Drummers who hang two toms above a bass drum need a double tom holder. It fits the bass drum's base and carries both drums. Players set it up and strip it down at every gig. They want each drum at any angle, not in steps, aimed with one hand while the other steadies it. A released drum must not drop off. Heights and directions must come back at the next set-up without measuring.

The holder is a mid-priced product, handled with sweaty hands, knocked about in bags and seen on stage, so it needs a hard, bright finish to match the rest of the kit. The maker is a drum-hardware factory. Its bending machine takes only smooth stock, and assembly is by hand at a bench.

| Item | Target or limit |
|---|---|
| Yearly volume | 20,000 |
| Drums | two, each up to 5 kg, centre 200 mm from its adjusting joint |
| Holding moment at each joint | 20 N m, with at most 4 N m applied by hand, no tool |
| Aim, each way from the middle, one movement at a time | swing 25°, tilt 20° |
| Base on the bass drum | 25.4 mm bore; notch for a key 22 mm wide |
| Height range in the base | 180 mm, with 50 mm still inside |
| Bracket on each drum | 10.5 mm bore, 40 mm long; notch for a tab 12 mm wide |
| Height range at each bracket | 40 mm on a non-slip surface |
| Repeat stops | hold 200 N along their travel; set with a drum key (5 mm square) |
| Mass | 2 kg at most |
| Packed length | 400 mm at most |

## Design

**What the drums ask of the holder**

A 5 kg tom weighs about 50 N. At 200 mm it puts 50 × 0.2 = 10 N m on its joint; the 20 N m target leaves the other half for sticks and knocks. The hand may give 4 N m. The post sees both drums at once. With each joint 56 mm from the post's axis, their weight puts at most 100 N × 0.256 m = 26 N m on it, and knocks may double that.

**Aiming a drum with one hand**

1. *One ball joint per drum.* Toothed discs would hold 20 N m easily, but 24 teeth give 15° steps, and swing and tilt would need a pair each. A ball gives both movements, and twist too, without steps and under one clamp.

2. *A hinged jaw with one nut.* A bolt cannot pass through the ball's centre. Bolts on both sides would need 2 kN each to press the ball with 4 kN, so the player would have two nuts to tighten. I hinge the lower jaw 30 mm from the ball, on the post side, and put one M8 bolt 29.5 mm beyond the ball, where the hand reaches it. The lever gives 59.5 / 30 = 1.98 times the bolt's pull.

3. *A 38 mm ball.* I rate the bolt at 2.0 kN, which takes 0.21 × 8 mm × 2.0 kN = 3.4 N m at the nut. The ball then sees 4.0 kN. With friction of 0.15 and no credit for wedging, it holds 2 × 0.15 × 4.0 kN × 19 mm = 23 N m. On the same basis a 25 mm ball would hold only about 18 N m, even at the full 4 N m.

4. *Cups that wedge but do not stick.* Each cup bears on a band 32° to 45° from the gap. The bottom is relieved by 1 mm and the lip is rounded. The steepest part of the band stands 32° off the direction of pull, far beyond the friction angle of about 9°, so the ball comes free. The 5 mm gap between jaw and head keeps the clamping force on the ball.

5. *Release without dropping.* Two turns let the bolt out 2.5 mm and the jaw drops 2.5 × 30 / 59.5 = 1.26 mm at the ball. The cups still surround it. A spring round the bolt opens the jaw and keeps the nut on its washer. It is 36 mm long free and 25 mm when locked, and pushes with about 22 N.

6. *A side window for the rod.* It allows 59° of swing in all, and 27° of tilt each way. It narrows away from the gap, so the extremes cannot be used together.

**Carrying two drums on one post**

7. *Post.* The base calls for 25 mm. A solid bar 300 mm long would weigh 1.16 kg, too much of a 2 kg holder. A steel tube with a 1.2 mm wall weighs 0.21 kg and sees 26 N m / 451 mm³ = 58 MPa at its turned seat. Twice that under knocks is half of the steel's 235 MPa yield, but this leaves out the press fit's own stress and the pin holes through both walls. Strength and fatigue there are still to be worked out.

8. *Head.* One zinc casting holds the post's boss and both fixed upper jaws, so no joint lies between the two arms. The arms stand 50° apart. The skin is about 3 mm thick, with ribs, and hollow from below.

9. *Post joint.* The seat is 24.74 mm in a 24.70 mm bore, 30 mm deep. A 4 mm spring pin crosses both so that a loose pair cannot turn or pull out.

**Arms that fit the drums and pack short**

10. *L-rods.* The 10.5 mm bracket calls for 10 mm bar. At 20 N m, S355 steel sees 20,000 / 98 = 204 MPa. The long leg is 160 mm, with about 100 mm of knurl. The long legs hang beside the post, in use and when packed; turned upright they would make the packed length about 454 mm.

11. *Balls.* Solid phenolic resin creeps less than nylon under a clamp left tight. The rod's end is pressed to 19.6 × 4 mm inside the ball, so it cannot twist in the resin.

**Finding the same set-up again**

12. *Three memory locks.* Slit collars clamp on the post and both rods. The post's key drops into the base's notch and the rods' tabs into the brackets' notches. The balls have no stops: their aim comes back only if the wing nuts stay tight in the bag. At 1 N m an M5 screw pulls about 1 kN. Two halves pressing with 1 kN each at friction 0.15 give 300 N, before the force lost in bending the ring.

**Making 20,000 a year**

- Head, jaws, wing nuts and locks: zinc die castings, since the volume pays for dies and the shapes need little machining. They need draft, cored heavy places and a direction of pull. The head is pulled along the post, then bored and drilled; each hand of jaw has its own cavity.
- Post: sawn tube, with the seat turned and masked from plating.
- Rods: pointed, flattened and bent as smooth bar, then knurled, because the bender takes only smooth stock. The knurl must stay clear of the bend.
- Balls: transfer-moulded on the plated rods.
- Key screws: cold-headed with rolled threads. Springs: coiled.
- The metal pieces made here, except the springs, are chromed, about 0.02 mm thick on most, for a hard, bright finish; sweat and knock tests are to come.
- Bought: M8 × 55 hexagon bolts, M8 washers, an M5 nut, 5 × 26 semi-tubular rivets and the 4 × 30 spring pin.

**Putting it together**

1. Press the post into the head, drill both together and drive in the pin.
2. With the head upside down, lay each rod's ball in its cup and seat the spring.
3. Add the jaw, insert the rivet from outside and roll its tail on a horn anvil beside the boss.
4. Pass the bolt through until its head sits in the jaw's hexagon pocket; add washer and wing nut.
5. Slide on the rod locks and fit their screws.
6. Fit the post lock, its nut and its screw.

**Check against the brief**

| Target | Verdict |
|---|---|
| 20,000 a year | processes chosen for it; not costed |
| Two 5 kg drums | to be tested; rod stress is worked out above, the post's only in part |
| 20 N m with 4 N m by hand | to be tested; 23 N m worked out at 3.4 N m |
| Swing 25°, tilt 20° | met: 29.5° and 27° each way, one at a time |
| Base | met: 25 mm post, 22 mm key |
| Height 180 mm, 50 mm inside | met: 270 − 14 − 50 = 206 mm |
| Bracket | met: 10 mm rod, 12 mm tab |
| 40 mm at the bracket | met: 100 − 12 − 40 = 48 mm on the knurl |
| Stops hold 200 N, drum key | hold to be tested; 5 mm square met |
| Mass 2 kg | estimated 1.72 kg; to be weighed |
| Packed length 400 mm | met: 346 mm, long legs down |

**What stays open**

- The nut wants a full hand. A fingertip's 1.5 N m holds only about 10 N m, the drum's bare weight. If sweaty hands can't reach 3.4 N m, the 39 mm wings must grow.
- Zinc round the hinge is locally stressed enough to creep. A holder left set for months needs its nuts nipped up. The loss of hold must be worked out before release, and the lugs thickened if it leaves less than 20 N m.
- The tightest press fits may yield the tube slightly; the pin secures the loosest. The fit needs closer limits, set from the stresses in tube and boss.
- Little more than 1 mm of slit remains at the rod locks' ear tips. Forced to 2 N m, these locks may take a small permanent set. They need a stop between the ears or a stronger ring.

design.py (build123d, millimetres) builds the pieces and their assembly, and ends with product, the parts list, where each made piece names the folder of its shop programs.

FILE: design.py
"""Double tom holder: a post, a V-shaped head, and two ball clamps with L-rods."""
from functools import cache
from math import acos, degrees, radians, sqrt, tan

from build123d import *


DRAFT, WALL, EDGE, COVE = 1.5, 3, 0.8, 0.5  # of the die castings

# Post: slides into the 25.4 (1 inch) bore of a bass drum base
POST_D, POST_L, POST_WALL, POST_CHAMFER = 25, 300, 1.2, 0.3
POST_SEAT_D, POST_DEPTH = 24.74, 30  # turned and left unplated: 0.04 tight in the bare bore of the boss
PIN_D, PIN_L, PIN_WALL, PIN_Z = 4, 30, 0.8, -14  # spring pin from behind through both walls, drilled for after pressing

# A clamp: origin between the cups, x toward the bolt, y toward the rod, z up the post
ARM_ANGLE, ARM_OUT, ARM_ASIDE = 25, 53, 17
BALL_D, BALL_Y, GAP = 38, 2, 5
CUP_PLAY = 0.05  # drawn with the nut just seated: half a turn more takes up this play and squeezes the ball
CUP_SEAT = (45, 32)
CUP_RELIEF, CUP_LIP, CUP_MOUTH = 1, 1, (18.4, 19.4)  # the cup's bottom, its round lip and its mouth stand clear of the ball
HALF_IN, HALF_OUT, SIDE_R, NOSE_X, NOSE_R, HEEL_X = 21, 22.5, 70, 29, 13, -22
BOLT_X, BOLT_D, BOLT_PITCH, BOLT_L, BOLT_AF, BOLT_HEAD = 29.5, 8, 1.25, 55, 13, 5.3
WASHER_D, WASHER_BORE, WASHER_T = 16, 8.4, 1.6
HINGE_X, HINGE_Z, KNUCKLE_R, TONGUE_W, LUG_PLAY = -30, -GAP / 2, 7.5, 11, 0.2
INNER_LUG_T, INNER_LUG_R, OUTER_LUG_T, OUTER_LUG_R = 5.6, 5.5, 6, 7  # the outer lug, on the ball's side, bears most
RIVET_D, RIVET_HOLE, RIVET_HEAD_D, RIVET_HEAD_H = 5, 5.2, 9.5, 1.7  # semi-tubular rivet
RIVET_TAIL, RIVET_BORE, RIVET_CURL = 3, 3.6, 1.1  # its hollow tail is rolled over the inner lug
DOME_R, SEAT_D = 23.5, 19
WINDOW_ANGLE, SWING_ENDS, TILT, JAW_OPENS = 5, (-24.5, 34.5), 27, 3
WINDOW = [(7, 12, 6.5, 14.5), (24, 19, 11.5, 18)]  # y from the ball, half width at the gap and at the top, half height
CUP_RING_R, CUP_WALL_R, WINDOW_WALLS, JAW_BAYS, HEAD_BAYS = 17, 20.8, (-15, 17.5), -12.5, 15.5  # bays core the castings outside the seats
CHANNEL_W, CHANNEL_ENDS, CHANNEL_DROP = 4, (-24.5, 24), 2  # cores the rib before and behind the cup
SPRING_D, SPRING_WIRE, SPRING_COILS, SPRING_FREE = 12.6, 1.2, 7, 36
SPRING_SEAT_D, SPRING_FROM, SPRING_TO = 14, -11, 14

# Jaw: side profiles are (x, z)
JAW_FACE, JAW_SEAT, JAW_BOLT_HOLE, TONGUE_FILLET = -17, -22, 8.5, 0.4
JAW_HOOD = [(19, JAW_FACE), (1, -23.5), (-7, -22.5), (HEEL_X, -13.5)]
JAW_RIB = [(23, -20), (2, -26), (-7, -24.5), (HEEL_X, -18), (-35, -8)]

# Head: origin on the post's axis, level with the balls
HEAD_TOP, HEAD_EDGE, BACK_R, BACK_Y, CROTCH_R = 19, 2, 26, 5, 20
BACK_FLAT = 30  # land for the gate
HEAD_SEAT, HEAD_BOLT_HOLE = 21, 10.5
HEAD_HOOD = [(19, HEAD_TOP - HEAD_EDGE), (4, 23), (-5, 23), (-17, HEAD_TOP - HEAD_EDGE)]
HEAD_RIB = [(23, 20), (4, 26), (-6, 26), (-34, HEAD_TOP - 1)]
BOSS_D, BOSS_END, BOSS_BORE, STOCK = 32, -29, 24.7, 0.3
BOSS_MOUTH, BOSS_LEAD = 27, 3
RIB_ANGLES, CROSS_RIB_Y = (0, 45, 135, 180), -27
LUG_FEET = (12, 8)  # the walls above the lugs run back to the boss and to a rib

# Wing nut
NUT_H, NUT_D, NUT_THREAD, NUT_TURNS = 24, 16, 18, 13
WING_SPAN, WING_ROOT, WING_TIP, WING_H = 39, 10, 4, 6

# Rod: fits the 10.5 bore of a tom bracket
ROD_D, ROD_L, ROD_SHORT, BEND_R, POINT = 10, 160, 49, 13, 3
KNURL_L, KNURL_PITCH, KNURL_DEPTH = 102, 1.2, 0.12  # rolled diamonds, their flat tops raised to 10.08 so that the locks still slide; drawn plain like a thread
ROD_TAIL, ANCHOR_L, ANCHOR_W, ANCHOR_T, ANCHOR_RUN = 12, 16, 19.6, 4, 12  # the end in the ball is pressed flat

# Memory locks: z along the bore, x toward the ears, y along the screw
SLIT, LEAD_IN = 2.4, 0.8
POST_LOCK_BORE, ROD_LOCK_BORE = 25.2, 10.2  # drawn relaxed, screws just seated: up to a turn more draws them tight
POST_LOCK_D, POST_LOCK_L, POST_EAR, POST_EAR_W, POST_SCREW_X = 34, 14, 28, 12, 21
KEY_W, KEY_IN, KEY_OUT, KEY_L, KEY_DROP = 22, 17.5, 23, 10, 4
POST_SCREW_SEAT, POST_NUT_SEAT, LOCK_NUT_AF, LOCK_NUT_H = 4.8, -4.5, 8, 4.7
ROD_LOCK_L, ROD_SCREW_X = 12, 11
ROD_LOCK_D, ROD_EAR, EAR_FILLET = 17, 7, 4
TAB_W, TAB_IN, TAB_OUT, TAB_DROP = 12, 8.5, 12.5, 7

# Key screw: its 5 mm square takes a drum key
SCREW_D, SCREW_PITCH, SCREW_L, SCREW_RUN_OUT, SCREW_HOLE, SCREW_TURNS = 5, 0.8, 14, 1.5, 5.5, 18
COLLAR_D, COLLAR_T, NECK_D, NECK_H, KEY_D, KEY_AF, KEY_H = 10, 1.5, 7.5, 3.5, 6.5, 5, 7

# Ratings: newtons, and the reach from a ball to the middle of its tom
TOM_WEIGHT, TOM_REACH, BOLT_PULL, LOCK_HOLDS = 50, 200, 2000, 200

# As set: right, left
SWING, RISE, TWIST = (-8.5, 22), (1, 1), (6.5, 7)
ROD_LOCK_DOWN, ROD_LOCK_TURN = (106, 70), (-105, -66)
NUT_TURN = (55, 115)
POST_LOCK_UP, POST_LOCK_TURN = 193, 36

ARM = Rot(0, 0, ARM_ANGLE - 90) * Pos(ARM_OUT, ARM_ASIDE)
LEFT_ARM = Rot(0, 0, -ARM_ANGLE - 90) * Pos(ARM_OUT, -ARM_ASIDE)
OUTER_ARC, INNER_ARC = (Vector(NOSE_X - sqrt((SIDE_R - NOSE_R) ** 2 - y**2), y) for y in (HALF_OUT - SIDE_R, SIDE_R - HALF_IN))
PIN_UP = POST_L - POST_DEPTH - BOSS_END + PIN_Z
PIN_BACK, PIN_HOLE_L = BOSS_D / 2 + 0.3, PIN_L + 0.2
ROD_TIP = ROD_D / 2 - ROD_L
ANCHOR_END = ANCHOR_L + ANCHOR_RUN - ROD_TAIL
LUGS = [(Pos(HINGE_X, side * (TONGUE_W / 2 + LUG_PLAY + t / 2)), t, r) for side, t, r in ((-1, INNER_LUG_T, INNER_LUG_R), (1, OUTER_LUG_T, OUTER_LUG_R))]
RIVET_SEAT = TONGUE_W / 2 + LUG_PLAY + OUTER_LUG_T
RIVET_GRIP = TONGUE_W + 2 * LUG_PLAY + INNER_LUG_T + OUTER_LUG_T
UP = (Align.CENTER, Align.CENTER, Align.MIN)
DOWN = (Align.CENTER, Align.CENTER, Align.MAX)


def drafted(plan, parting, *ends, angle=DRAFT):
    """A plan, full size at the parting, drawn out to each of the ends."""
    with BuildPart() as part:
        for face, end in ((f, e) for f in plan.faces() for e in ends):
            with BuildPart():
                plane = Plane((0, 0, parting), z_dir=(0, 0, end - parting))
                prism = extrude(Pos(0, 0, parting) * face, abs(end - parting), plane.z_dir)
                draft(prism.faces().filter_by(Plane.XY, reverse=True), plane, angle)
    return part.part


def ridge(points, y0, y1, base, radius=12):
    """A side profile on the level base, its crests rounded, from y0 to y1."""
    with BuildPart() as part:
        with BuildSketch(Plane.XZ.offset(-y0)) as side:
            Polygon((points[0][0], base), *points, (points[-1][0], base), align=None)
            fillet([v for v in side.vertices() if (round(v.X, 3), round(v.Y, 3)) in points[1:-1]], radius)
        extrude(amount=y1 - y0, dir=(0, 1, 0))
    return part.part


def crests(shape, side):
    """The edges between the walls and the faces that look up (side 1) or down (-1)."""
    walls = {e for f in shape.faces() if abs(f.normal_at().Z) < 0.1 for e in f.edges()}
    return [e for f in shape.faces() if side * f.normal_at().Z > 0.5 for e in f.edges() if e in walls]


def both_arms(shape):
    return [ARM * shape, (ARM * shape).mirror(Plane.YZ)]


def oval(inset=0):
    """The plan of a clamp: two side arcs, a round nose and a square heel."""
    with BuildSketch() as plan:
        for centre, mode in ((OUTER_ARC, Mode.ADD), (INNER_ARC, Mode.INTERSECT)):
            with Locations(centre):
                Circle(SIDE_R - inset, mode=mode)
        fillet(plan.vertices().sort_by(Axis.X)[-1], NOSE_R - inset)
        split(bisect_by=Plane.YZ.offset(HEEL_X + inset))
    return plan.sketch


def strip(width, x0=-45, x1=45):
    with BuildSketch() as plan, Locations(((x0 + x1) / 2, 0)):
        Rectangle(x1 - x0, width)
    return plan.sketch


def dome(face):
    """The back of a cup, where it stands out of the flat face beside the rib."""
    with BuildPart() as part:
        with BuildSketch(Plane.XZ):
            Circle(DOME_R)
            with Locations((0, 0.95 * face)):
                Rectangle(DOME_R, DOME_R, align=(Align.MAX, Align.MIN if face > 0 else Align.MAX), mode=Mode.INTERSECT)
        revolve(axis=Axis.Z, revolution_arc=180)
    return Pos(0, BALL_Y) * part.part


@cache
def socket():
    """The room for a ball, and the window in which its rod swings."""
    with BuildPart() as part:
        for y, wide, narrow, high in WINDOW:
            with BuildSketch(Plane.XZ.offset(-y)) as section:
                Polygon((wide, 0), (narrow, high), (-narrow, high), (-wide, 0), (-narrow, -high), (narrow, -high), align=None)
                fillet(section.vertices().filter_by(lambda v: abs(v.Y) > 1), 5)
        loft(ruled=True)
        r = BALL_D / 2 + CUP_PLAY
        with BuildSketch(Plane.YZ):
            with BuildLine():
                seat = CenterArc((0, 0), r, CUP_SEAT[0], CUP_SEAT[1] - CUP_SEAT[0])
                bottom = TangentArc((0, r + CUP_RELIEF), seat @ 0, tangent=(1, 0))
                lip = JernArc(seat @ 1, seat % 1, CUP_LIP, 90 - CUP_SEAT[1])
                Polyline(lip @ 1, (CUP_MOUTH[0], (lip @ 1).Y), (CUP_MOUTH[1], 0), (0, 0), bottom @ 0)
            make_face()
            mirror(about=Plane.XZ)
        revolve(axis=Axis.Z)
    return Pos(0, BALL_Y) * Rot(0, 0, -WINDOW_ANGLE) * part.part


def pocket(plan, mouth, floor, corner=1.2):
    """A cored pocket: round corners, drafted walls and a rounded floor."""
    with BuildSketch() as rounded:
        offset(plan, -corner)
        offset(amount=corner)
    with BuildPart() as part:
        add(drafted(rounded.sketch, mouth, floor, angle=2))
        fillet(part.edges().filter_by(lambda e: abs(e.center().Z - floor) < 0.01), COVE)
    return part.part


def coring(cup_r, floor, spring_floor):
    """What is sunk from the gap into the head or a jaw: the bays and channels round the cup, and the spring's seat."""
    with BuildSketch() as bays:
        add(oval(WALL))
        add([strip(TONGUE_W), Pos(0, SIDE_R / 2) * strip(SIDE_R, *WINDOW_WALLS)], mode=Mode.SUBTRACT)
        with Locations((BOLT_X, 0)):
            Circle(SEAT_D / 2, mode=Mode.SUBTRACT)
        with BuildSketch(mode=Mode.SUBTRACT), Locations((0, BALL_Y)):
            Circle(CUP_WALL_R)
            Rectangle(SIDE_R, SIDE_R, align=Align.MIN, mode=Mode.INTERSECT)
        with Locations((0, BALL_Y)):
            Circle(cup_r, mode=Mode.SUBTRACT)
            Rectangle(WALL, SIDE_R, mode=Mode.SUBTRACT)
    with BuildSketch() as channels:
        add([strip(CHANNEL_W, CHANNEL_ENDS[0], -cup_r), strip(CHANNEL_W, CUP_RING_R, CHANNEL_ENDS[1])])
    with BuildSketch() as seat, Locations((BOLT_X, 0)):
        Circle(SPRING_SEAT_D / 2)
    side = 1 if floor > 0 else -1
    return [pocket(bays.sketch, side * GAP / 2, floor), pocket(channels.sketch, -side * WALL, floor + side * CHANNEL_DROP),
            pocket(seat.sketch, side * GAP / 2, spring_floor)]


def bolt_hole(d, z0, z1):
    """A cored hole, d across at z0 and widening toward z1."""
    return Solid.make_cone(d / 2, d / 2 + tan(radians(2)) * abs(z1 - z0), abs(z1 - z0), Plane((BOLT_X, 0, z0), z_dir=(0, 0, z1 - z0)))


@cache
def jaw_body():
    """The outside of the right jaw."""
    with BuildPart() as rib:
        add(ridge(JAW_RIB, -TONGUE_W, TONGUE_W, HINGE_Z))
        with Locations((HINGE_X, 0, HINGE_Z)):
            Cylinder(KNUCKLE_R, 2 * TONGUE_W, rotation=(90, 0, 0))
        add(drafted(strip(TONGUE_W), HINGE_Z, -30, 10, angle=1), mode=Mode.INTERSECT)
        fillet(crests(rib.part, -1), EDGE)
    with BuildPart() as body:
        add(ridge([(50, JAW_FACE), *JAW_HOOD], 0, 30, 0))
        add(ridge([(50, JAW_FACE), (HEEL_X, JAW_FACE)], -30, 0, 0))
        add(drafted(oval(), -GAP / 2, -30), mode=Mode.INTERSECT)
        fillet([e for e in crests(body.part, -1) if abs(e.center().Y) > 0.1], EDGE)
        add([dome(JAW_FACE), rib.part])
        heel = body.edges().filter_by(GeomType.LINE).filter_by_position(Axis.X, HEEL_X, HEEL_X + 0.5)
        fillet([e for e in heel if abs(e.center().Y) < TONGUE_W / 2 and abs(e.tangent_at().Z) > 0.9], TONGUE_FILLET)
        with BuildPart() as seat, Locations((BOLT_X, 0, JAW_FACE)):
            Cone(SEAT_D / 2 - 0.2, SEAT_D / 2, JAW_FACE - JAW_SEAT, align=DOWN)
            fillet(seat.edges().sort_by(Axis.Z)[0], EDGE)
    return body.part


def bolt_pocket():
    """The hexagon that keeps the bolt from turning."""
    with BuildSketch() as plan:
        with Locations((BOLT_X, 0)):
            RegularPolygon((BOLT_AF + 0.6) / 2, 6, major_radius=False, rotation=30)
    return drafted(plan.sketch, JAW_SEAT, JAW_SEAT + BOLT_HEAD, angle=2)


@cache
def jaw_casting():
    with BuildPart() as part:
        add(jaw_body())
        add(socket(), mode=Mode.SUBTRACT)
        add(coring(CUP_WALL_R, JAW_BAYS, SPRING_FROM), mode=Mode.SUBTRACT)
        add([bolt_pocket(), bolt_hole(JAW_BOLT_HOLE, JAW_SEAT + BOLT_HEAD, SPRING_FROM)], mode=Mode.SUBTRACT)
    return part.part


def make_right_jaw():
    with BuildPart() as part:
        add(jaw_casting())
        with Locations(Plane.XZ * Pos(HINGE_X, HINGE_Z)):
            Hole(RIVET_HOLE / 2)
    return part.part


def make_left_jaw():
    return make_right_jaw().mirror(Plane.XZ)


def head_plan():
    """Round behind the post, straight flanks, an oval at each arm and a round crotch."""
    outer, inner, nose = ((ARM * Pos(p)).position for p in (OUTER_ARC, INNER_ARC, (NOSE_X, 0)))
    crotch = Vector(0, inner.Y - sqrt((SIDE_R + CROTCH_R) ** 2 - inner.X**2))
    back = Vector(0, BACK_Y)
    flank = (back - outer).normalized().rotate(Axis.Z, -degrees(acos((SIDE_R - BACK_R) / (back - outer).length)))
    right = [back + flank * BACK_R, outer + flank * SIDE_R, *(a + (b - a).normalized() * SIDE_R for a, b in ((outer, nose), (inner, nose), (inner, crotch)))]
    points = [Vector(-p.X, p.Y) for p in right] + right[::-1]
    with BuildSketch() as plan:
        with BuildLine():
            edge = Line(points[:2])
            for end in points[2:-1]:
                edge = TangentArc(edge @ 1, end, tangent=edge % 1)
            Line(points[-2:])
            ThreePointArc(points[-1], (0, BACK_Y + BACK_R), points[0])
        make_face()
        split(bisect_by=Plane.XZ.offset(-BACK_FLAT))
        fillet(plan.vertices().group_by(Axis.Y)[-1], 8)
    return plan.sketch


@cache
def head_body():
    """The outside of the head, above its rim."""
    with BuildPart() as rib:
        add(ridge(HEAD_RIB, -TONGUE_W, TONGUE_W, GAP))
        add(drafted(strip(TONGUE_W), GAP / 2, 30), mode=Mode.INTERSECT)
    with BuildPart() as crown:
        add(ridge(HEAD_HOOD, 0, 30, GAP))
        add(drafted(oval(0.3), GAP / 2, 30), mode=Mode.INTERSECT)
        add([dome(HEAD_TOP), rib.part])
        with Locations((BOLT_X, 0, HEAD_SEAT)):
            Cone(SEAT_D / 2, SEAT_D / 2 - 0.4, 5, align=DOWN)
    with BuildPart() as body:
        add(drafted(head_plan(), GAP / 2, HEAD_TOP))
        fillet(body.edges().group_by(Axis.Z)[-1], HEAD_EDGE)
        add(both_arms(crown.part))
    return body.part


def head_hollow():
    """The pockets under the head, between its skirt, boss, cups, ribs and the feet of its lugs."""
    with BuildSketch() as plan:
        offset(head_plan(), -WALL)
        Circle(BOSS_D / 2 + 1.3, mode=Mode.SUBTRACT)
        for angle in RIB_ANGLES:
            Rectangle(50, WALL, angle, align=(Align.MIN, Align.CENTER), mode=Mode.SUBTRACT)
        with Locations((0, CROSS_RIB_Y)):
            Rectangle(40, WALL, mode=Mode.SUBTRACT)
        add(both_arms(oval()), mode=Mode.SUBTRACT)
        for (place, thick, _), back in zip(LUGS, LUG_FEET):
            add(both_arms(place * strip(thick + 0.2, -back, 12)), mode=Mode.SUBTRACT)
    return pocket(plan.sketch, GAP / 2, HEAD_TOP - WALL)


def lug(thick, radius):
    with BuildPart() as part:
        with BuildSketch(Plane.XZ) as side:
            with Locations((0, GAP / 2)):
                Trapezoid(2 * radius + 0.4, GAP + radius, 90 - DRAFT, rotation=180, align=(Align.CENTER, Align.MIN))
            fillet(side.vertices().group_by(Axis.Y)[0], radius - 0.3)
        extrude(amount=thick, both=True)
        add(drafted(strip(thick), GAP / 2, -10, angle=1), mode=Mode.INTERSECT)
    return part.part


@cache
def head_casting():
    with BuildPart() as part:
        add(head_body())
        add(head_hollow(), mode=Mode.SUBTRACT)
        with Locations((0, 0, GAP / 2)):
            Cone(BOSS_D / 2, BOSS_D / 2 + 0.6, GAP / 2 - BOSS_END, align=DOWN)
        for place, thick, radius in LUGS:
            add(both_arms(place * lug(thick, radius)))
        for cut in (socket(), *coring(CUP_RING_R, HEAD_BAYS, SPRING_TO), bolt_hole(HEAD_BOLT_HOLE, HEAD_SEAT, SPRING_TO)):
            add(both_arms(cut), mode=Mode.SUBTRACT)
        with Locations((0, 0, BOSS_END)):
            Cone(BOSS_BORE / 2 - STOCK, POST_D / 2 - POST_WALL, HEAD_TOP - WALL - BOSS_END, align=UP, mode=Mode.SUBTRACT)
            Cone(BOSS_MOUTH / 2, BOSS_BORE / 2 - 2 * STOCK, BOSS_LEAD, align=UP, mode=Mode.SUBTRACT)
    return part.part


def make_head():
    with BuildPart() as part:
        add(head_casting())
        with Locations((0, 0, BOSS_END)):
            Cylinder(BOSS_BORE / 2, POST_DEPTH, align=UP, mode=Mode.SUBTRACT)
        with Locations(Plane((0, PIN_BACK, PIN_Z), z_dir=(0, -1, 0))):
            Cylinder(PIN_D / 2, PIN_HOLE_L, align=UP, mode=Mode.SUBTRACT)
            with Locations((0, 0, PIN_HOLE_L)):
                Cone(PIN_D / 2, 0, 0.3 * PIN_D, align=UP, mode=Mode.SUBTRACT)
        add(both_arms(Solid.make_cylinder(RIVET_HOLE / 2, RIVET_GRIP, Plane((HINGE_X, RIVET_SEAT, HINGE_Z), z_dir=(0, -1, 0)))), mode=Mode.SUBTRACT)
    return part.part


def make_post():
    with BuildPart() as part:
        with BuildSketch():
            Circle(POST_D / 2)
            Circle(POST_D / 2 - POST_WALL, mode=Mode.SUBTRACT)
        extrude(amount=POST_L)
        with BuildSketch(Plane.XY.offset(POST_L)):
            Circle(POST_D)
            Circle(POST_SEAT_D / 2, mode=Mode.SUBTRACT)
        extrude(amount=-POST_DEPTH, mode=Mode.SUBTRACT)
        foot, *_, top = part.faces().sort_by(Axis.Z)
        chamfer([*foot.edges(), top.outer_wire().edge()], POST_CHAMFER)
        with Locations((0, 0, PIN_UP)):
            Cylinder(PIN_D / 2, BOSS_D, rotation=(90, 0, 0), mode=Mode.SUBTRACT)
    return part.part


@cache
def make_rod():
    """Origin at the ball's centre: the short leg runs along y, the long leg down. The flat end keys it in the ball."""
    with BuildPart() as part:
        with BuildSketch(Plane.XZ.offset(ROD_TAIL - ANCHOR_L)):
            RectangleRounded(ANCHOR_T, ANCHOR_W, 0.1)
        with BuildSketch(Plane.XZ.offset(-ANCHOR_END)):
            RectangleRounded(ROD_D + 0.1, ROD_D + 0.1, ROD_D / 2)
        loft(ruled=True)
        extrude(part.faces().sort_by(Axis.Y)[0], ANCHOR_L)
        with BuildLine():
            FilletPolyline((0, ANCHOR_END, 0), (0, ROD_SHORT, 0), (0, ROD_SHORT, ROD_TIP), radius=BEND_R)
        with BuildSketch(Plane.XZ.offset(-ANCHOR_END)):
            Circle(ROD_D / 2)
        sweep()
        chamfer(part.faces().sort_by(Axis.Z)[0].edges(), POINT)
    return part.part


def make_ball():
    """Solid phenolic resin, moulded on the rod."""
    with BuildPart() as part:
        Sphere(BALL_D / 2, rotation=(90, 0, 0))
        add(make_rod(), mode=Mode.SUBTRACT)
    return part.part


@cache
def wing_nut_blank():
    tip = WING_SPAN / 2
    with BuildSketch() as plan:
        Polygon((tip, WING_TIP / 2), (0, WING_ROOT / 2), (-tip, WING_TIP / 2), (-tip, -WING_TIP / 2), (0, -WING_ROOT / 2), (tip, -WING_TIP / 2), align=None)
        fillet(plan.vertices().filter_by(lambda v: abs(v.X) > 1), 1.5)
    with BuildPart() as part:
        add(drafted(plan.sketch, NUT_H, 0))
        add(ridge([(tip + 1, NUT_H - WING_H), (0, 1), (-tip - 1, NUT_H - WING_H)], -NUT_D, NUT_D, NUT_H + 1, 1), mode=Mode.INTERSECT)
        fillet(part.edges().filter_by(lambda e: e.center().Z > NUT_H - 0.01), EDGE)
        with BuildPart() as hub:
            Cone(NUT_D / 2 - 0.5, NUT_D / 2, NUT_H + 0.5, align=UP)
            fillet(hub.edges().sort_by(Axis.Z)[-1], EDGE + 0.5)
    return part.part


def thread_relief():
    return Solid.make_cone(BOLT_D / 2 + 0.5, BOLT_D / 2 + 0.8, NUT_H - NUT_THREAD + 1, Plane.XY.offset(NUT_THREAD))


def make_wing_nut():
    with BuildPart() as part:
        add(wing_nut_blank())
        Hole(BOLT_D / 2)
        add(thread_relief(), mode=Mode.SUBTRACT)
    return part.part


def slit(*ends):
    """Open from the bore through the ears, narrowest at the parting."""
    with BuildSketch() as plan:
        Rectangle(40, SLIT, align=(Align.MIN, Align.CENTER))
    return [drafted(plan.sketch, end, 0, angle=1) for end in ends]

def post_lock_pockets():
    """The seats of the screw's collar and of the nut, each formed by a slide."""
    with BuildPart() as screw:
        with Locations((POST_SCREW_X, POST_SCREW_SEAT, POST_LOCK_L / 2)):
            Cone(COLLAR_D / 2 + 0.2, COLLAR_D / 2 + 0.5, 10, rotation=(-90, 0, 0), align=UP)
    with BuildSketch() as plan:
        RegularPolygon(LOCK_NUT_AF / 2 + 0.4, 6, major_radius=False)
    return screw.part, Pos(POST_SCREW_X, POST_NUT_SEAT, POST_LOCK_L / 2) * Rot(90, 0, 0) * drafted(plan.sketch, 10, 0)


@cache
def post_lock_blank():
    """A collar with two ears, and a key that drops into the notch of the base."""
    with BuildSketch() as plan:
        Circle(POST_LOCK_D / 2)
        ear = Vector(POST_EAR, POST_EAR_W / 2)
        shoulder = ear.normalized().rotate(Axis.Z, degrees(acos(POST_LOCK_D / 2 / ear.length))) * POST_LOCK_D / 2
        Polygon((shoulder.X, -shoulder.Y), (ear.X, -ear.Y), ear, shoulder, align=None)
        fillet(plan.vertices().group_by(Axis.X)[-1], 1.5)
    with BuildSketch() as block:
        with Locations((0, -KEY_OUT)):
            RectangleRounded(KEY_W, KEY_OUT - 9, 1.2, align=(Align.CENTER, Align.MIN))
    with BuildSketch() as key:
        with Locations((0, -KEY_OUT)):
            RectangleRounded(KEY_W, KEY_OUT - KEY_IN, 1.2, align=(Align.CENTER, Align.MIN))
    with BuildPart() as part:
        for section, end in ((plan, POST_LOCK_L), (block, KEY_L - KEY_DROP), (key, -KEY_DROP)):
            with BuildPart() as step:
                add(drafted(section.sketch, 0, end))
                fillet(step.edges().group_by(Axis.Z)[-1 if end > 0 else 0], 0.6)
        with Locations((0, 0, POST_LOCK_L)):
            Cone(POST_D / 2 - LEAD_IN, POST_D / 2 + LEAD_IN, 2 * LEAD_IN, align=DOWN, mode=Mode.SUBTRACT)
    return part.part


def make_post_lock():
    with BuildPart() as part:
        add(post_lock_blank())
        Hole(POST_LOCK_BORE / 2)
        add([*slit(POST_LOCK_L + 1), *post_lock_pockets()], mode=Mode.SUBTRACT)
        with Locations(Plane.XZ * Pos(POST_SCREW_X, POST_LOCK_L / 2)):
            Hole(SCREW_HOLE / 2)
    return part.part


@cache
def rod_lock_blank():
    """A collar that blends into two round ears, and a tab that reaches over the tom's bracket."""
    half = ROD_LOCK_L / 2
    with BuildSketch() as plan:
        Circle(ROD_LOCK_D / 2)
        RectangleRounded(TAB_OUT, TAB_W, 1.5, align=(Align.MAX, Align.CENTER))
        Rectangle(2 * ROD_SCREW_X, 2 * ROD_EAR, align=(Align.MIN, Align.CENTER))
        fillet(plan.vertices().filter_by(lambda v: abs(v.X) < ROD_LOCK_D / 2), EAR_FILLET)
    with BuildSketch() as tab:
        with Locations((-TAB_OUT, 0)):
            RectangleRounded(TAB_OUT - TAB_IN, TAB_W, 1.5, align=(Align.MIN, Align.CENTER))
    with BuildPart() as part:
        with BuildSketch(Plane.XZ):
            SlotCenterPoint((-ROD_SCREW_X, 0), (ROD_SCREW_X, 0), ROD_LOCK_L)
        extrude(amount=ROD_LOCK_D, both=True)
        add(drafted(plan.sketch, 0, -ROD_LOCK_L, ROD_LOCK_L), mode=Mode.INTERSECT)
        add(drafted(tab.sketch, 0, -half - TAB_DROP))
        fillet(part.edges().group_by(Axis.Z)[0], 1)
    return part.part


def make_right_rod_lock():
    with BuildPart() as part:
        add(rod_lock_blank())
        Hole(ROD_LOCK_BORE / 2)
        add(slit(-ROD_LOCK_L, ROD_LOCK_L), mode=Mode.SUBTRACT)
        with Locations((ROD_SCREW_X, 0)):
            Cylinder(SCREW_HOLE / 2, ROD_LOCK_L, rotation=(-90, 0, 0), align=UP, mode=Mode.SUBTRACT)
            Cylinder(SCREW_D / 2, ROD_LOCK_L, rotation=(90, 0, 0), align=UP, mode=Mode.SUBTRACT)
    return part.part


def make_left_rod_lock():
    return make_right_rod_lock().mirror(Plane.XZ)


def screw_head():
    """The outline (r, z) of the key screw's head: collar, neck and crown."""
    neck, top = COLLAR_T + NECK_H, COLLAR_T + NECK_H + KEY_H
    return [(COLLAR_D / 2, 0), (COLLAR_D / 2, COLLAR_T - 0.4), (COLLAR_D / 2 - 0.4, COLLAR_T), (NECK_D / 2, COLLAR_T), (KEY_D / 2, neck), (KEY_D / 2, top - 1), (KEY_D / 2 - 1.2, top), (0, top)]


def make_key_screw():
    with BuildPart() as part:
        with BuildSketch(Plane.XZ):
            Polygon((0, -SCREW_L), (SCREW_D / 2, -SCREW_L), (SCREW_D / 2, 0), *screw_head(), align=None)
        revolve(axis=Axis.Z)
        with BuildSketch(Plane.XY.offset(COLLAR_T + NECK_H)):
            Circle(COLLAR_D)
            Rectangle(KEY_AF, KEY_AF, mode=Mode.SUBTRACT)
        extrude(amount=KEY_H, mode=Mode.SUBTRACT)
    return part.part


def make_spring():
    with BuildPart() as part:
        Cylinder(SPRING_D / 2, SPRING_TO - SPRING_FROM, align=UP)
        Hole(SPRING_D / 2 - SPRING_WIRE)
    return part.part


def hexagon(af, height):
    """A bolt's head or a nut, chamfered at both faces."""
    with BuildPart() as part:
        Cylinder(0.58 * af, height, align=UP)
        chamfer(part.edges().filter_by(GeomType.CIRCLE), 0.08 * af)
        with BuildSketch():
            RegularPolygon(af / 2, 6, major_radius=False)
        extrude(amount=height, mode=Mode.INTERSECT)
    return part.part


def make_bolt():
    with BuildPart() as part:
        Cylinder(BOLT_D / 2, BOLT_L, align=DOWN)
        add(hexagon(BOLT_AF, BOLT_HEAD))
    return part.part


def make_lock_nut():
    with BuildPart() as part:
        add(hexagon(LOCK_NUT_AF, LOCK_NUT_H))
        Hole(SCREW_D / 2)
    return part.part


def make_washer():
    with BuildPart() as part:
        Cylinder(WASHER_D / 2, WASHER_T, align=UP)
        Hole(WASHER_BORE / 2)
    return part.part


def make_rivet():
    """As set: a flat head outside, the hollow tail rolled over."""
    with BuildPart() as part:
        Cylinder(RIVET_HEAD_D / 2, RIVET_HEAD_H, align=UP)
        fillet(part.edges().sort_by(Axis.Z)[-1], 1)
        with Locations((0, 0, -RIVET_GRIP)):
            Torus(RIVET_BORE / 2 + RIVET_CURL, RIVET_CURL)
            Cylinder(RIVET_HEAD_D / 2, RIVET_GRIP, align=UP, mode=Mode.SUBTRACT)
            Cylinder(RIVET_D / 2, RIVET_GRIP, align=UP)
            Cone(RIVET_BORE / 2, RIVET_BORE / 4, RIVET_CURL, align=UP, mode=Mode.SUBTRACT)
    return part.part


def make_post_pin():
    """A slotted spring pin, at the size to which its hole squeezes it."""
    with BuildPart() as part:
        Cylinder(PIN_D / 2, PIN_L, align=UP)
        Hole(PIN_D / 2 - PIN_WALL)
        Box(PIN_D, 0.5, PIN_L, align=(Align.MIN, Align.CENTER, Align.MIN), mode=Mode.SUBTRACT)
    return part.part


def at(place, *point):
    return list((place * Pos(*point)).position)


def way(place, *vector):
    return list((place * Pos(*vector)).position - place.position)


def chromed(folder, material="zinc", **more):
    return {"folder": folder, "material": material, "finish": "chrome", **more}


def thread(male, d, pitch, start, end):
    return [{"male": male, "d": d, "pitch": pitch, "from": start, "to": end}]


def joint(kind, moves, on, place, axis, span, **more):
    """Named after the body that it moves; the axis is given in the frame of the place."""
    return {"name": moves, "type": kind, "on": on, "moves": moves, "at": at(place, 0, 0, 0), "axis": way(place, *axis), "range": span, **more}


def lock_joints(name, on, place, screw, span, holds_by):
    """A memory lock slides and turns once its key screw is slack."""
    return [
        joint("turn-slide", f"{name} lock", on, place, (0, 0, -1), {"slide": span, "turn": [-180, 180]},
              comes_out=True, after={f"{name} screw": 360}, holds_by=holds_by),
        joint("screw", f"{name} screw", f"{name} lock", screw, (0, 0, 1), [0, 360 * SCREW_TURNS], pitch=SCREW_PITCH, comes_out=True),
    ]


def put(copy, come_from, travel):
    return {"put": [copy], "from": come_from, "travel": travel}


if __name__ == "__main__":
    ALONG_Y = Rot(-90, 0, 0)
    POST = Pos(0, 0, BACK_FLAT) * ALONG_Y
    HEAD = POST * Pos(0, 0, POST_L - POST_DEPTH - BOSS_END)
    CLAMPS = [HEAD * ARM, HEAD * LEFT_ARM]
    BOLTS = [p * Pos(BOLT_X, 0) for p in CLAMPS]
    RODS = [p * Pos(0, side * BALL_Y) * Rot(0, 0, 90 - side * (90 + swing)) * Rot(rise, 0, 0) * Rot(0, side * twist, 0)
            for p, side, swing, rise, twist in zip(CLAMPS, (1, -1), SWING, RISE, TWIST)]
    ROD_LOCKS = [p * Pos(0, ROD_SHORT, -down) * Rot(0, 0, turn) for p, down, turn in zip(RODS, ROD_LOCK_DOWN, ROD_LOCK_TURN)]
    POST_LOCK = POST * Pos(0, 0, POST_LOCK_UP) * Rot(0, 0, POST_LOCK_TURN)
    SCREWS = [p * Pos(ROD_SCREW_X, side * ROD_EAR) * Rot(-90 * side, 0, 0) for p, side in zip(ROD_LOCKS, (1, -1))]
    SCREWS.append(POST_LOCK * Pos(POST_SCREW_X, POST_SCREW_SEAT, POST_LOCK_L / 2) * ALONG_Y)
    rod, ball = make_rod(), make_ball()
    rivet, spring, bolt, washer = make_rivet(), make_spring(), make_bolt(), make_washer()
    wing_nut, key_screw = make_wing_nut(), make_key_screw()
    assembly = Compound(children=[
        POST * make_post(),  # Post-1
        HEAD * make_head(),  # Head-1
        POST * Pos(0, PIN_BACK - PIN_L, PIN_UP) * ALONG_Y * make_post_pin(),  # Post pin-1
        CLAMPS[0] * make_right_jaw(),  # Right jaw-1
        CLAMPS[1] * make_left_jaw(),  # Left jaw-1
        *[p * Pos(HINGE_X, side * RIVET_SEAT, HINGE_Z) * Rot(-90 * side, 0, 0) * rivet for p, side in zip(CLAMPS, (1, -1))],  # Rivet
        *[p * Pos(0, 0, SPRING_FROM) * spring for p in BOLTS],  # Spring
        *[p * Pos(0, 0, JAW_SEAT + BOLT_HEAD) * Rot(180, 0, 30) * bolt for p in BOLTS],  # Bolt
        *[p * Pos(0, 0, HEAD_SEAT) * washer for p in BOLTS],  # Washer
        *[p * Pos(0, 0, HEAD_SEAT + WASHER_T) * Rot(0, 0, turn) * wing_nut for p, turn in zip(BOLTS, NUT_TURN)],  # Wing nut
        *[p * rod for p in RODS],  # Rod
        *[p * ball for p in RODS],  # Ball
        ROD_LOCKS[0] * make_right_rod_lock(),  # Right rod lock-1
        ROD_LOCKS[1] * make_left_rod_lock(),  # Left rod lock-1
        POST_LOCK * make_post_lock(),  # Post lock-1
        POST_LOCK * Pos(POST_SCREW_X, POST_NUT_SEAT, POST_LOCK_L / 2) * Rot(90, 0, 0) * make_lock_nut(),  # Lock nut-1
        *[p * key_screw for p in SCREWS],  # Key screw
    ])

    BELOW, ABOVE = [0, -1, 0], [0, 1, 0]  # along the post
    bodies, joints, followers, springs = {"frame": ["Post-1", "Head-1"]}, [], [], []
    joins = [["Post-1", "Head-1", "press"], ["Post pin-1", "Head-1", "press"], ["Post pin-1", "Post-1", "press"]]
    order = [{"put": ["Head-1"]}, put("Post-1", BELOW, 40), put("Post pin-1", [0, 0, -1], 50)]  # boss and post are drilled together before the pin goes in
    for i, (hand, side) in enumerate((("right", 1), ("left", -1))):
        n, clamp, arm, lock, down = i + 1, CLAMPS[i], RODS[i], ROD_LOCKS[i], ROD_LOCK_DOWN[i]
        jaw, collar = f"{hand.title()} jaw-1", f"{hand.title()} rod lock-1"
        bodies |= {
            f"{hand} jaw": [jaw],
            f"{hand} bolt": [f"Bolt-{n}"],
            f"{hand} nut": [f"Wing nut-{n}", f"Washer-{n}"],  # the washer lies loose under the nut and need not turn with it
            f"{hand} rod": [f"Rod-{n}", f"Ball-{n}"],
            f"{hand} lock": [collar],
            f"{hand} screw": [f"Key screw-{n}"],
        }
        joins += [[f"Ball-{n}", f"Rod-{n}", "overmould"], [f"Rivet-{n}", "Head-1", "stake"]]
        swings = {"tilt": [-TILT, TILT], "lean": sorted(side * (end - SWING[i]) for end in SWING_ENDS), "turn": [-180, 180]}
        joints += [
            # The bolt ends the jaw's swing; with the bolt drawn out the jaw swings on and lets the ball out
            joint("hinge", f"{hand} jaw", "frame", clamp * Pos(HINGE_X, 0, HINGE_Z), (0, 1, 0), [0, JAW_OPENS]),
            joint("slide", f"{hand} bolt", f"{hand} jaw", BOLTS[i], (0, 0, -1), [0, BOLT_L + 10], comes_out=True, after={f"{hand} nut": 360 * NUT_TURNS}),
            joint("screw", f"{hand} nut", f"{hand} bolt", BOLTS[i] * Pos(0, 0, HEAD_SEAT), (0, 0, 1), [0, 360 * NUT_TURNS], pitch=BOLT_PITCH, comes_out=True),
            joint("ball", f"{hand} rod", "frame", arm, (0, 1, 0), swings, after={f"{hand} nut": 360}, holds_by=[jaw, f"Ball-{n}"]),
            *lock_joints(hand, f"{hand} rod", lock, SCREWS[i], [BEND_R + ROD_LOCK_L / 2 - down - 0.5, ROD_L - down], [collar, f"Rod-{n}"]),
        ]
        followers.append({"joint": f"{hand} jaw", "between": [f"Washer-{n}", "Head-1"], "toward": 1})
        springs.append({"copy": f"Spring-{n}", "from": [f"{hand} jaw", at(BOLTS[i], 0, 0, SPRING_FROM)], "to": ["frame", at(BOLTS[i], 0, 0, SPRING_TO)]})
        order += [
            {"group": f"{hand} rod", "steps": [{"put": [f"Rod-{n}"]}, put(f"Ball-{n}", way(arm, 0, -1, 0), 40)]},  # moulded in place, not slid on
            put(f"@{hand} rod", BELOW, 60),
            put(f"Spring-{n}", BELOW, 30),
            put(jaw, BELOW, 40),
            put(f"Rivet-{n}", way(clamp, 0, side, 0), 40),  # its tail is rolled on a horn anvil that reaches up beside the boss
            put(f"Bolt-{n}", BELOW, 65),
            put(f"Washer-{n}", ABOVE, 25),
            put(f"Wing nut-{n}", ABOVE, 25),
            put(collar, way(lock, 0, 0, -1), 100),
            put(f"Key screw-{n}", way(SCREWS[i], 0, 0, 1), 20),
        ]
    bodies |= {"post lock": ["Post lock-1", "Lock nut-1"], "post screw": ["Key screw-3"]}  # the nut lies loose in its pocket once the screw is out
    joints += lock_joints("post", "frame", POST_LOCK, SCREWS[2], [POST_LOCK_UP + POST_LOCK_L + POST_DEPTH - POST_L, POST_LOCK_UP], ["Post lock-1", "Post-1"])
    order += [put("Post lock-1", BELOW, 215), put("Lock nut-1", way(SCREWS[2], 0, 0, -1), 12), put("Key screw-3", way(SCREWS[2], 0, 0, 1), 22)]

    product = {
        "name": "Double tom holder",
        "yearly": 20000,
        "pieces": {
            "Post": chromed("post", "mild steel S235"),
            "Head": chromed("head"),
            "Right jaw": chromed("right_jaw"),
            "Left jaw": chromed("left_jaw"),
            "Wing nut": chromed("wing_nut", threads=thread(False, BOLT_D, BOLT_PITCH, [0, 0, 0], [0, 0, NUT_THREAD])),
            "Rod": chromed("rod", "structural steel S355"),
            "Ball": {"folder": "ball", "material": "bakelite", "finish": "black plastic"},
            "Post lock": chromed("post_lock"),
            "Right rod lock": chromed("right_rod_lock", threads=thread(False, SCREW_D, SCREW_PITCH, [ROD_SCREW_X, -SLIT / 2, 0], [ROD_SCREW_X, -ROD_EAR, 0])),
            "Left rod lock": chromed("left_rod_lock", threads=thread(False, SCREW_D, SCREW_PITCH, [ROD_SCREW_X, SLIT / 2, 0], [ROD_SCREW_X, ROD_EAR, 0])),
            "Key screw": chromed("key_screw", "cold-heading steel C10C", threads=thread(True, SCREW_D, SCREW_PITCH, [0, 0, -SCREW_L], [0, 0, -SCREW_RUN_OUT])),
            "Spring": {"folder": "spring", "material": "spring steel", "finish": "zinc steel"},
            "Bolt": {"bought": f"ISO4017 M{BOLT_D}x{BOLT_L}", "finish": "zinc steel"},
            "Washer": {"bought": f"ISO7089 M{BOLT_D}"},
            "Lock nut": {"bought": f"ISO4032 M{SCREW_D}"},
            "Rivet": {"bought": f"semi-tubular rivet {RIVET_D} x {RIVET_GRIP + RIVET_TAIL:g}", "material": "cold-heading steel C10C", "finish": "nickel", "set": True},
            "Post pin": {"bought": f"slotted spring pin {PIN_D} x {PIN_L}, ISO 8752", "material": "spring steel", "finish": "blackened steel"},
        },
        "bodies": bodies, "joins": joins, "joints": joints, "followers": followers, "springs": springs, "order": order,
        "show": [
            {"move": {"right nut": 360, "left nut": 360, "right screw": 360, "left screw": 360, "post screw": 360}, "seconds": 1},
            {"move": {"right rod.turn": 180, "left rod.turn": -180}, "seconds": 2},
            {"move": {"right rod.lean": 32, "right rod.tilt": -12, "left rod.tilt": -12}, "seconds": 1},
            {"move": {"right lock.slide": ROD_LOCK_DOWN[1] - ROD_LOCK_DOWN[0], "post lock.slide": 60}, "seconds": 1},
            {"move": {"right nut": 0, "left nut": 0, "right screw": 0, "left screw": 0, "post screw": 0}, "seconds": 1},
        ],
        "carries": [{"on": [f"Rod-{n}"], "newtons": TOM_WEIGHT, "way": BELOW} for n in (1, 2)],
        "spec": {
            "loads": [
                *({"on": f"Rod-{n}", "newtons": TOM_WEIGHT, "way": BELOW, "at": at(p, 0, TOM_REACH, ROD_TIP / 2)} for n, p in enumerate(RODS, 1)),
                *({"on": copy, "newtons": LOCK_HOLDS, "way": way(p, 0, 0, 1), "at": at(p, 0, 0, 0)}
                  for copy, p in zip(("Right rod lock-1", "Left rod lock-1", "Post lock-1"), (*ROD_LOCKS, POST_LOCK))),
            ],
            "work": [{"drive": f"{hand} nut", "by": "hand", "out": f"{hand} jaw", "travel": JAW_OPENS, "newtons": BOLT_PULL * (BOLT_X - HINGE_X)}
                     for hand in ("right", "left")],
        },
        "stands": False, "mounted": ["Post-1"], "part_of": "drum kit",
    }
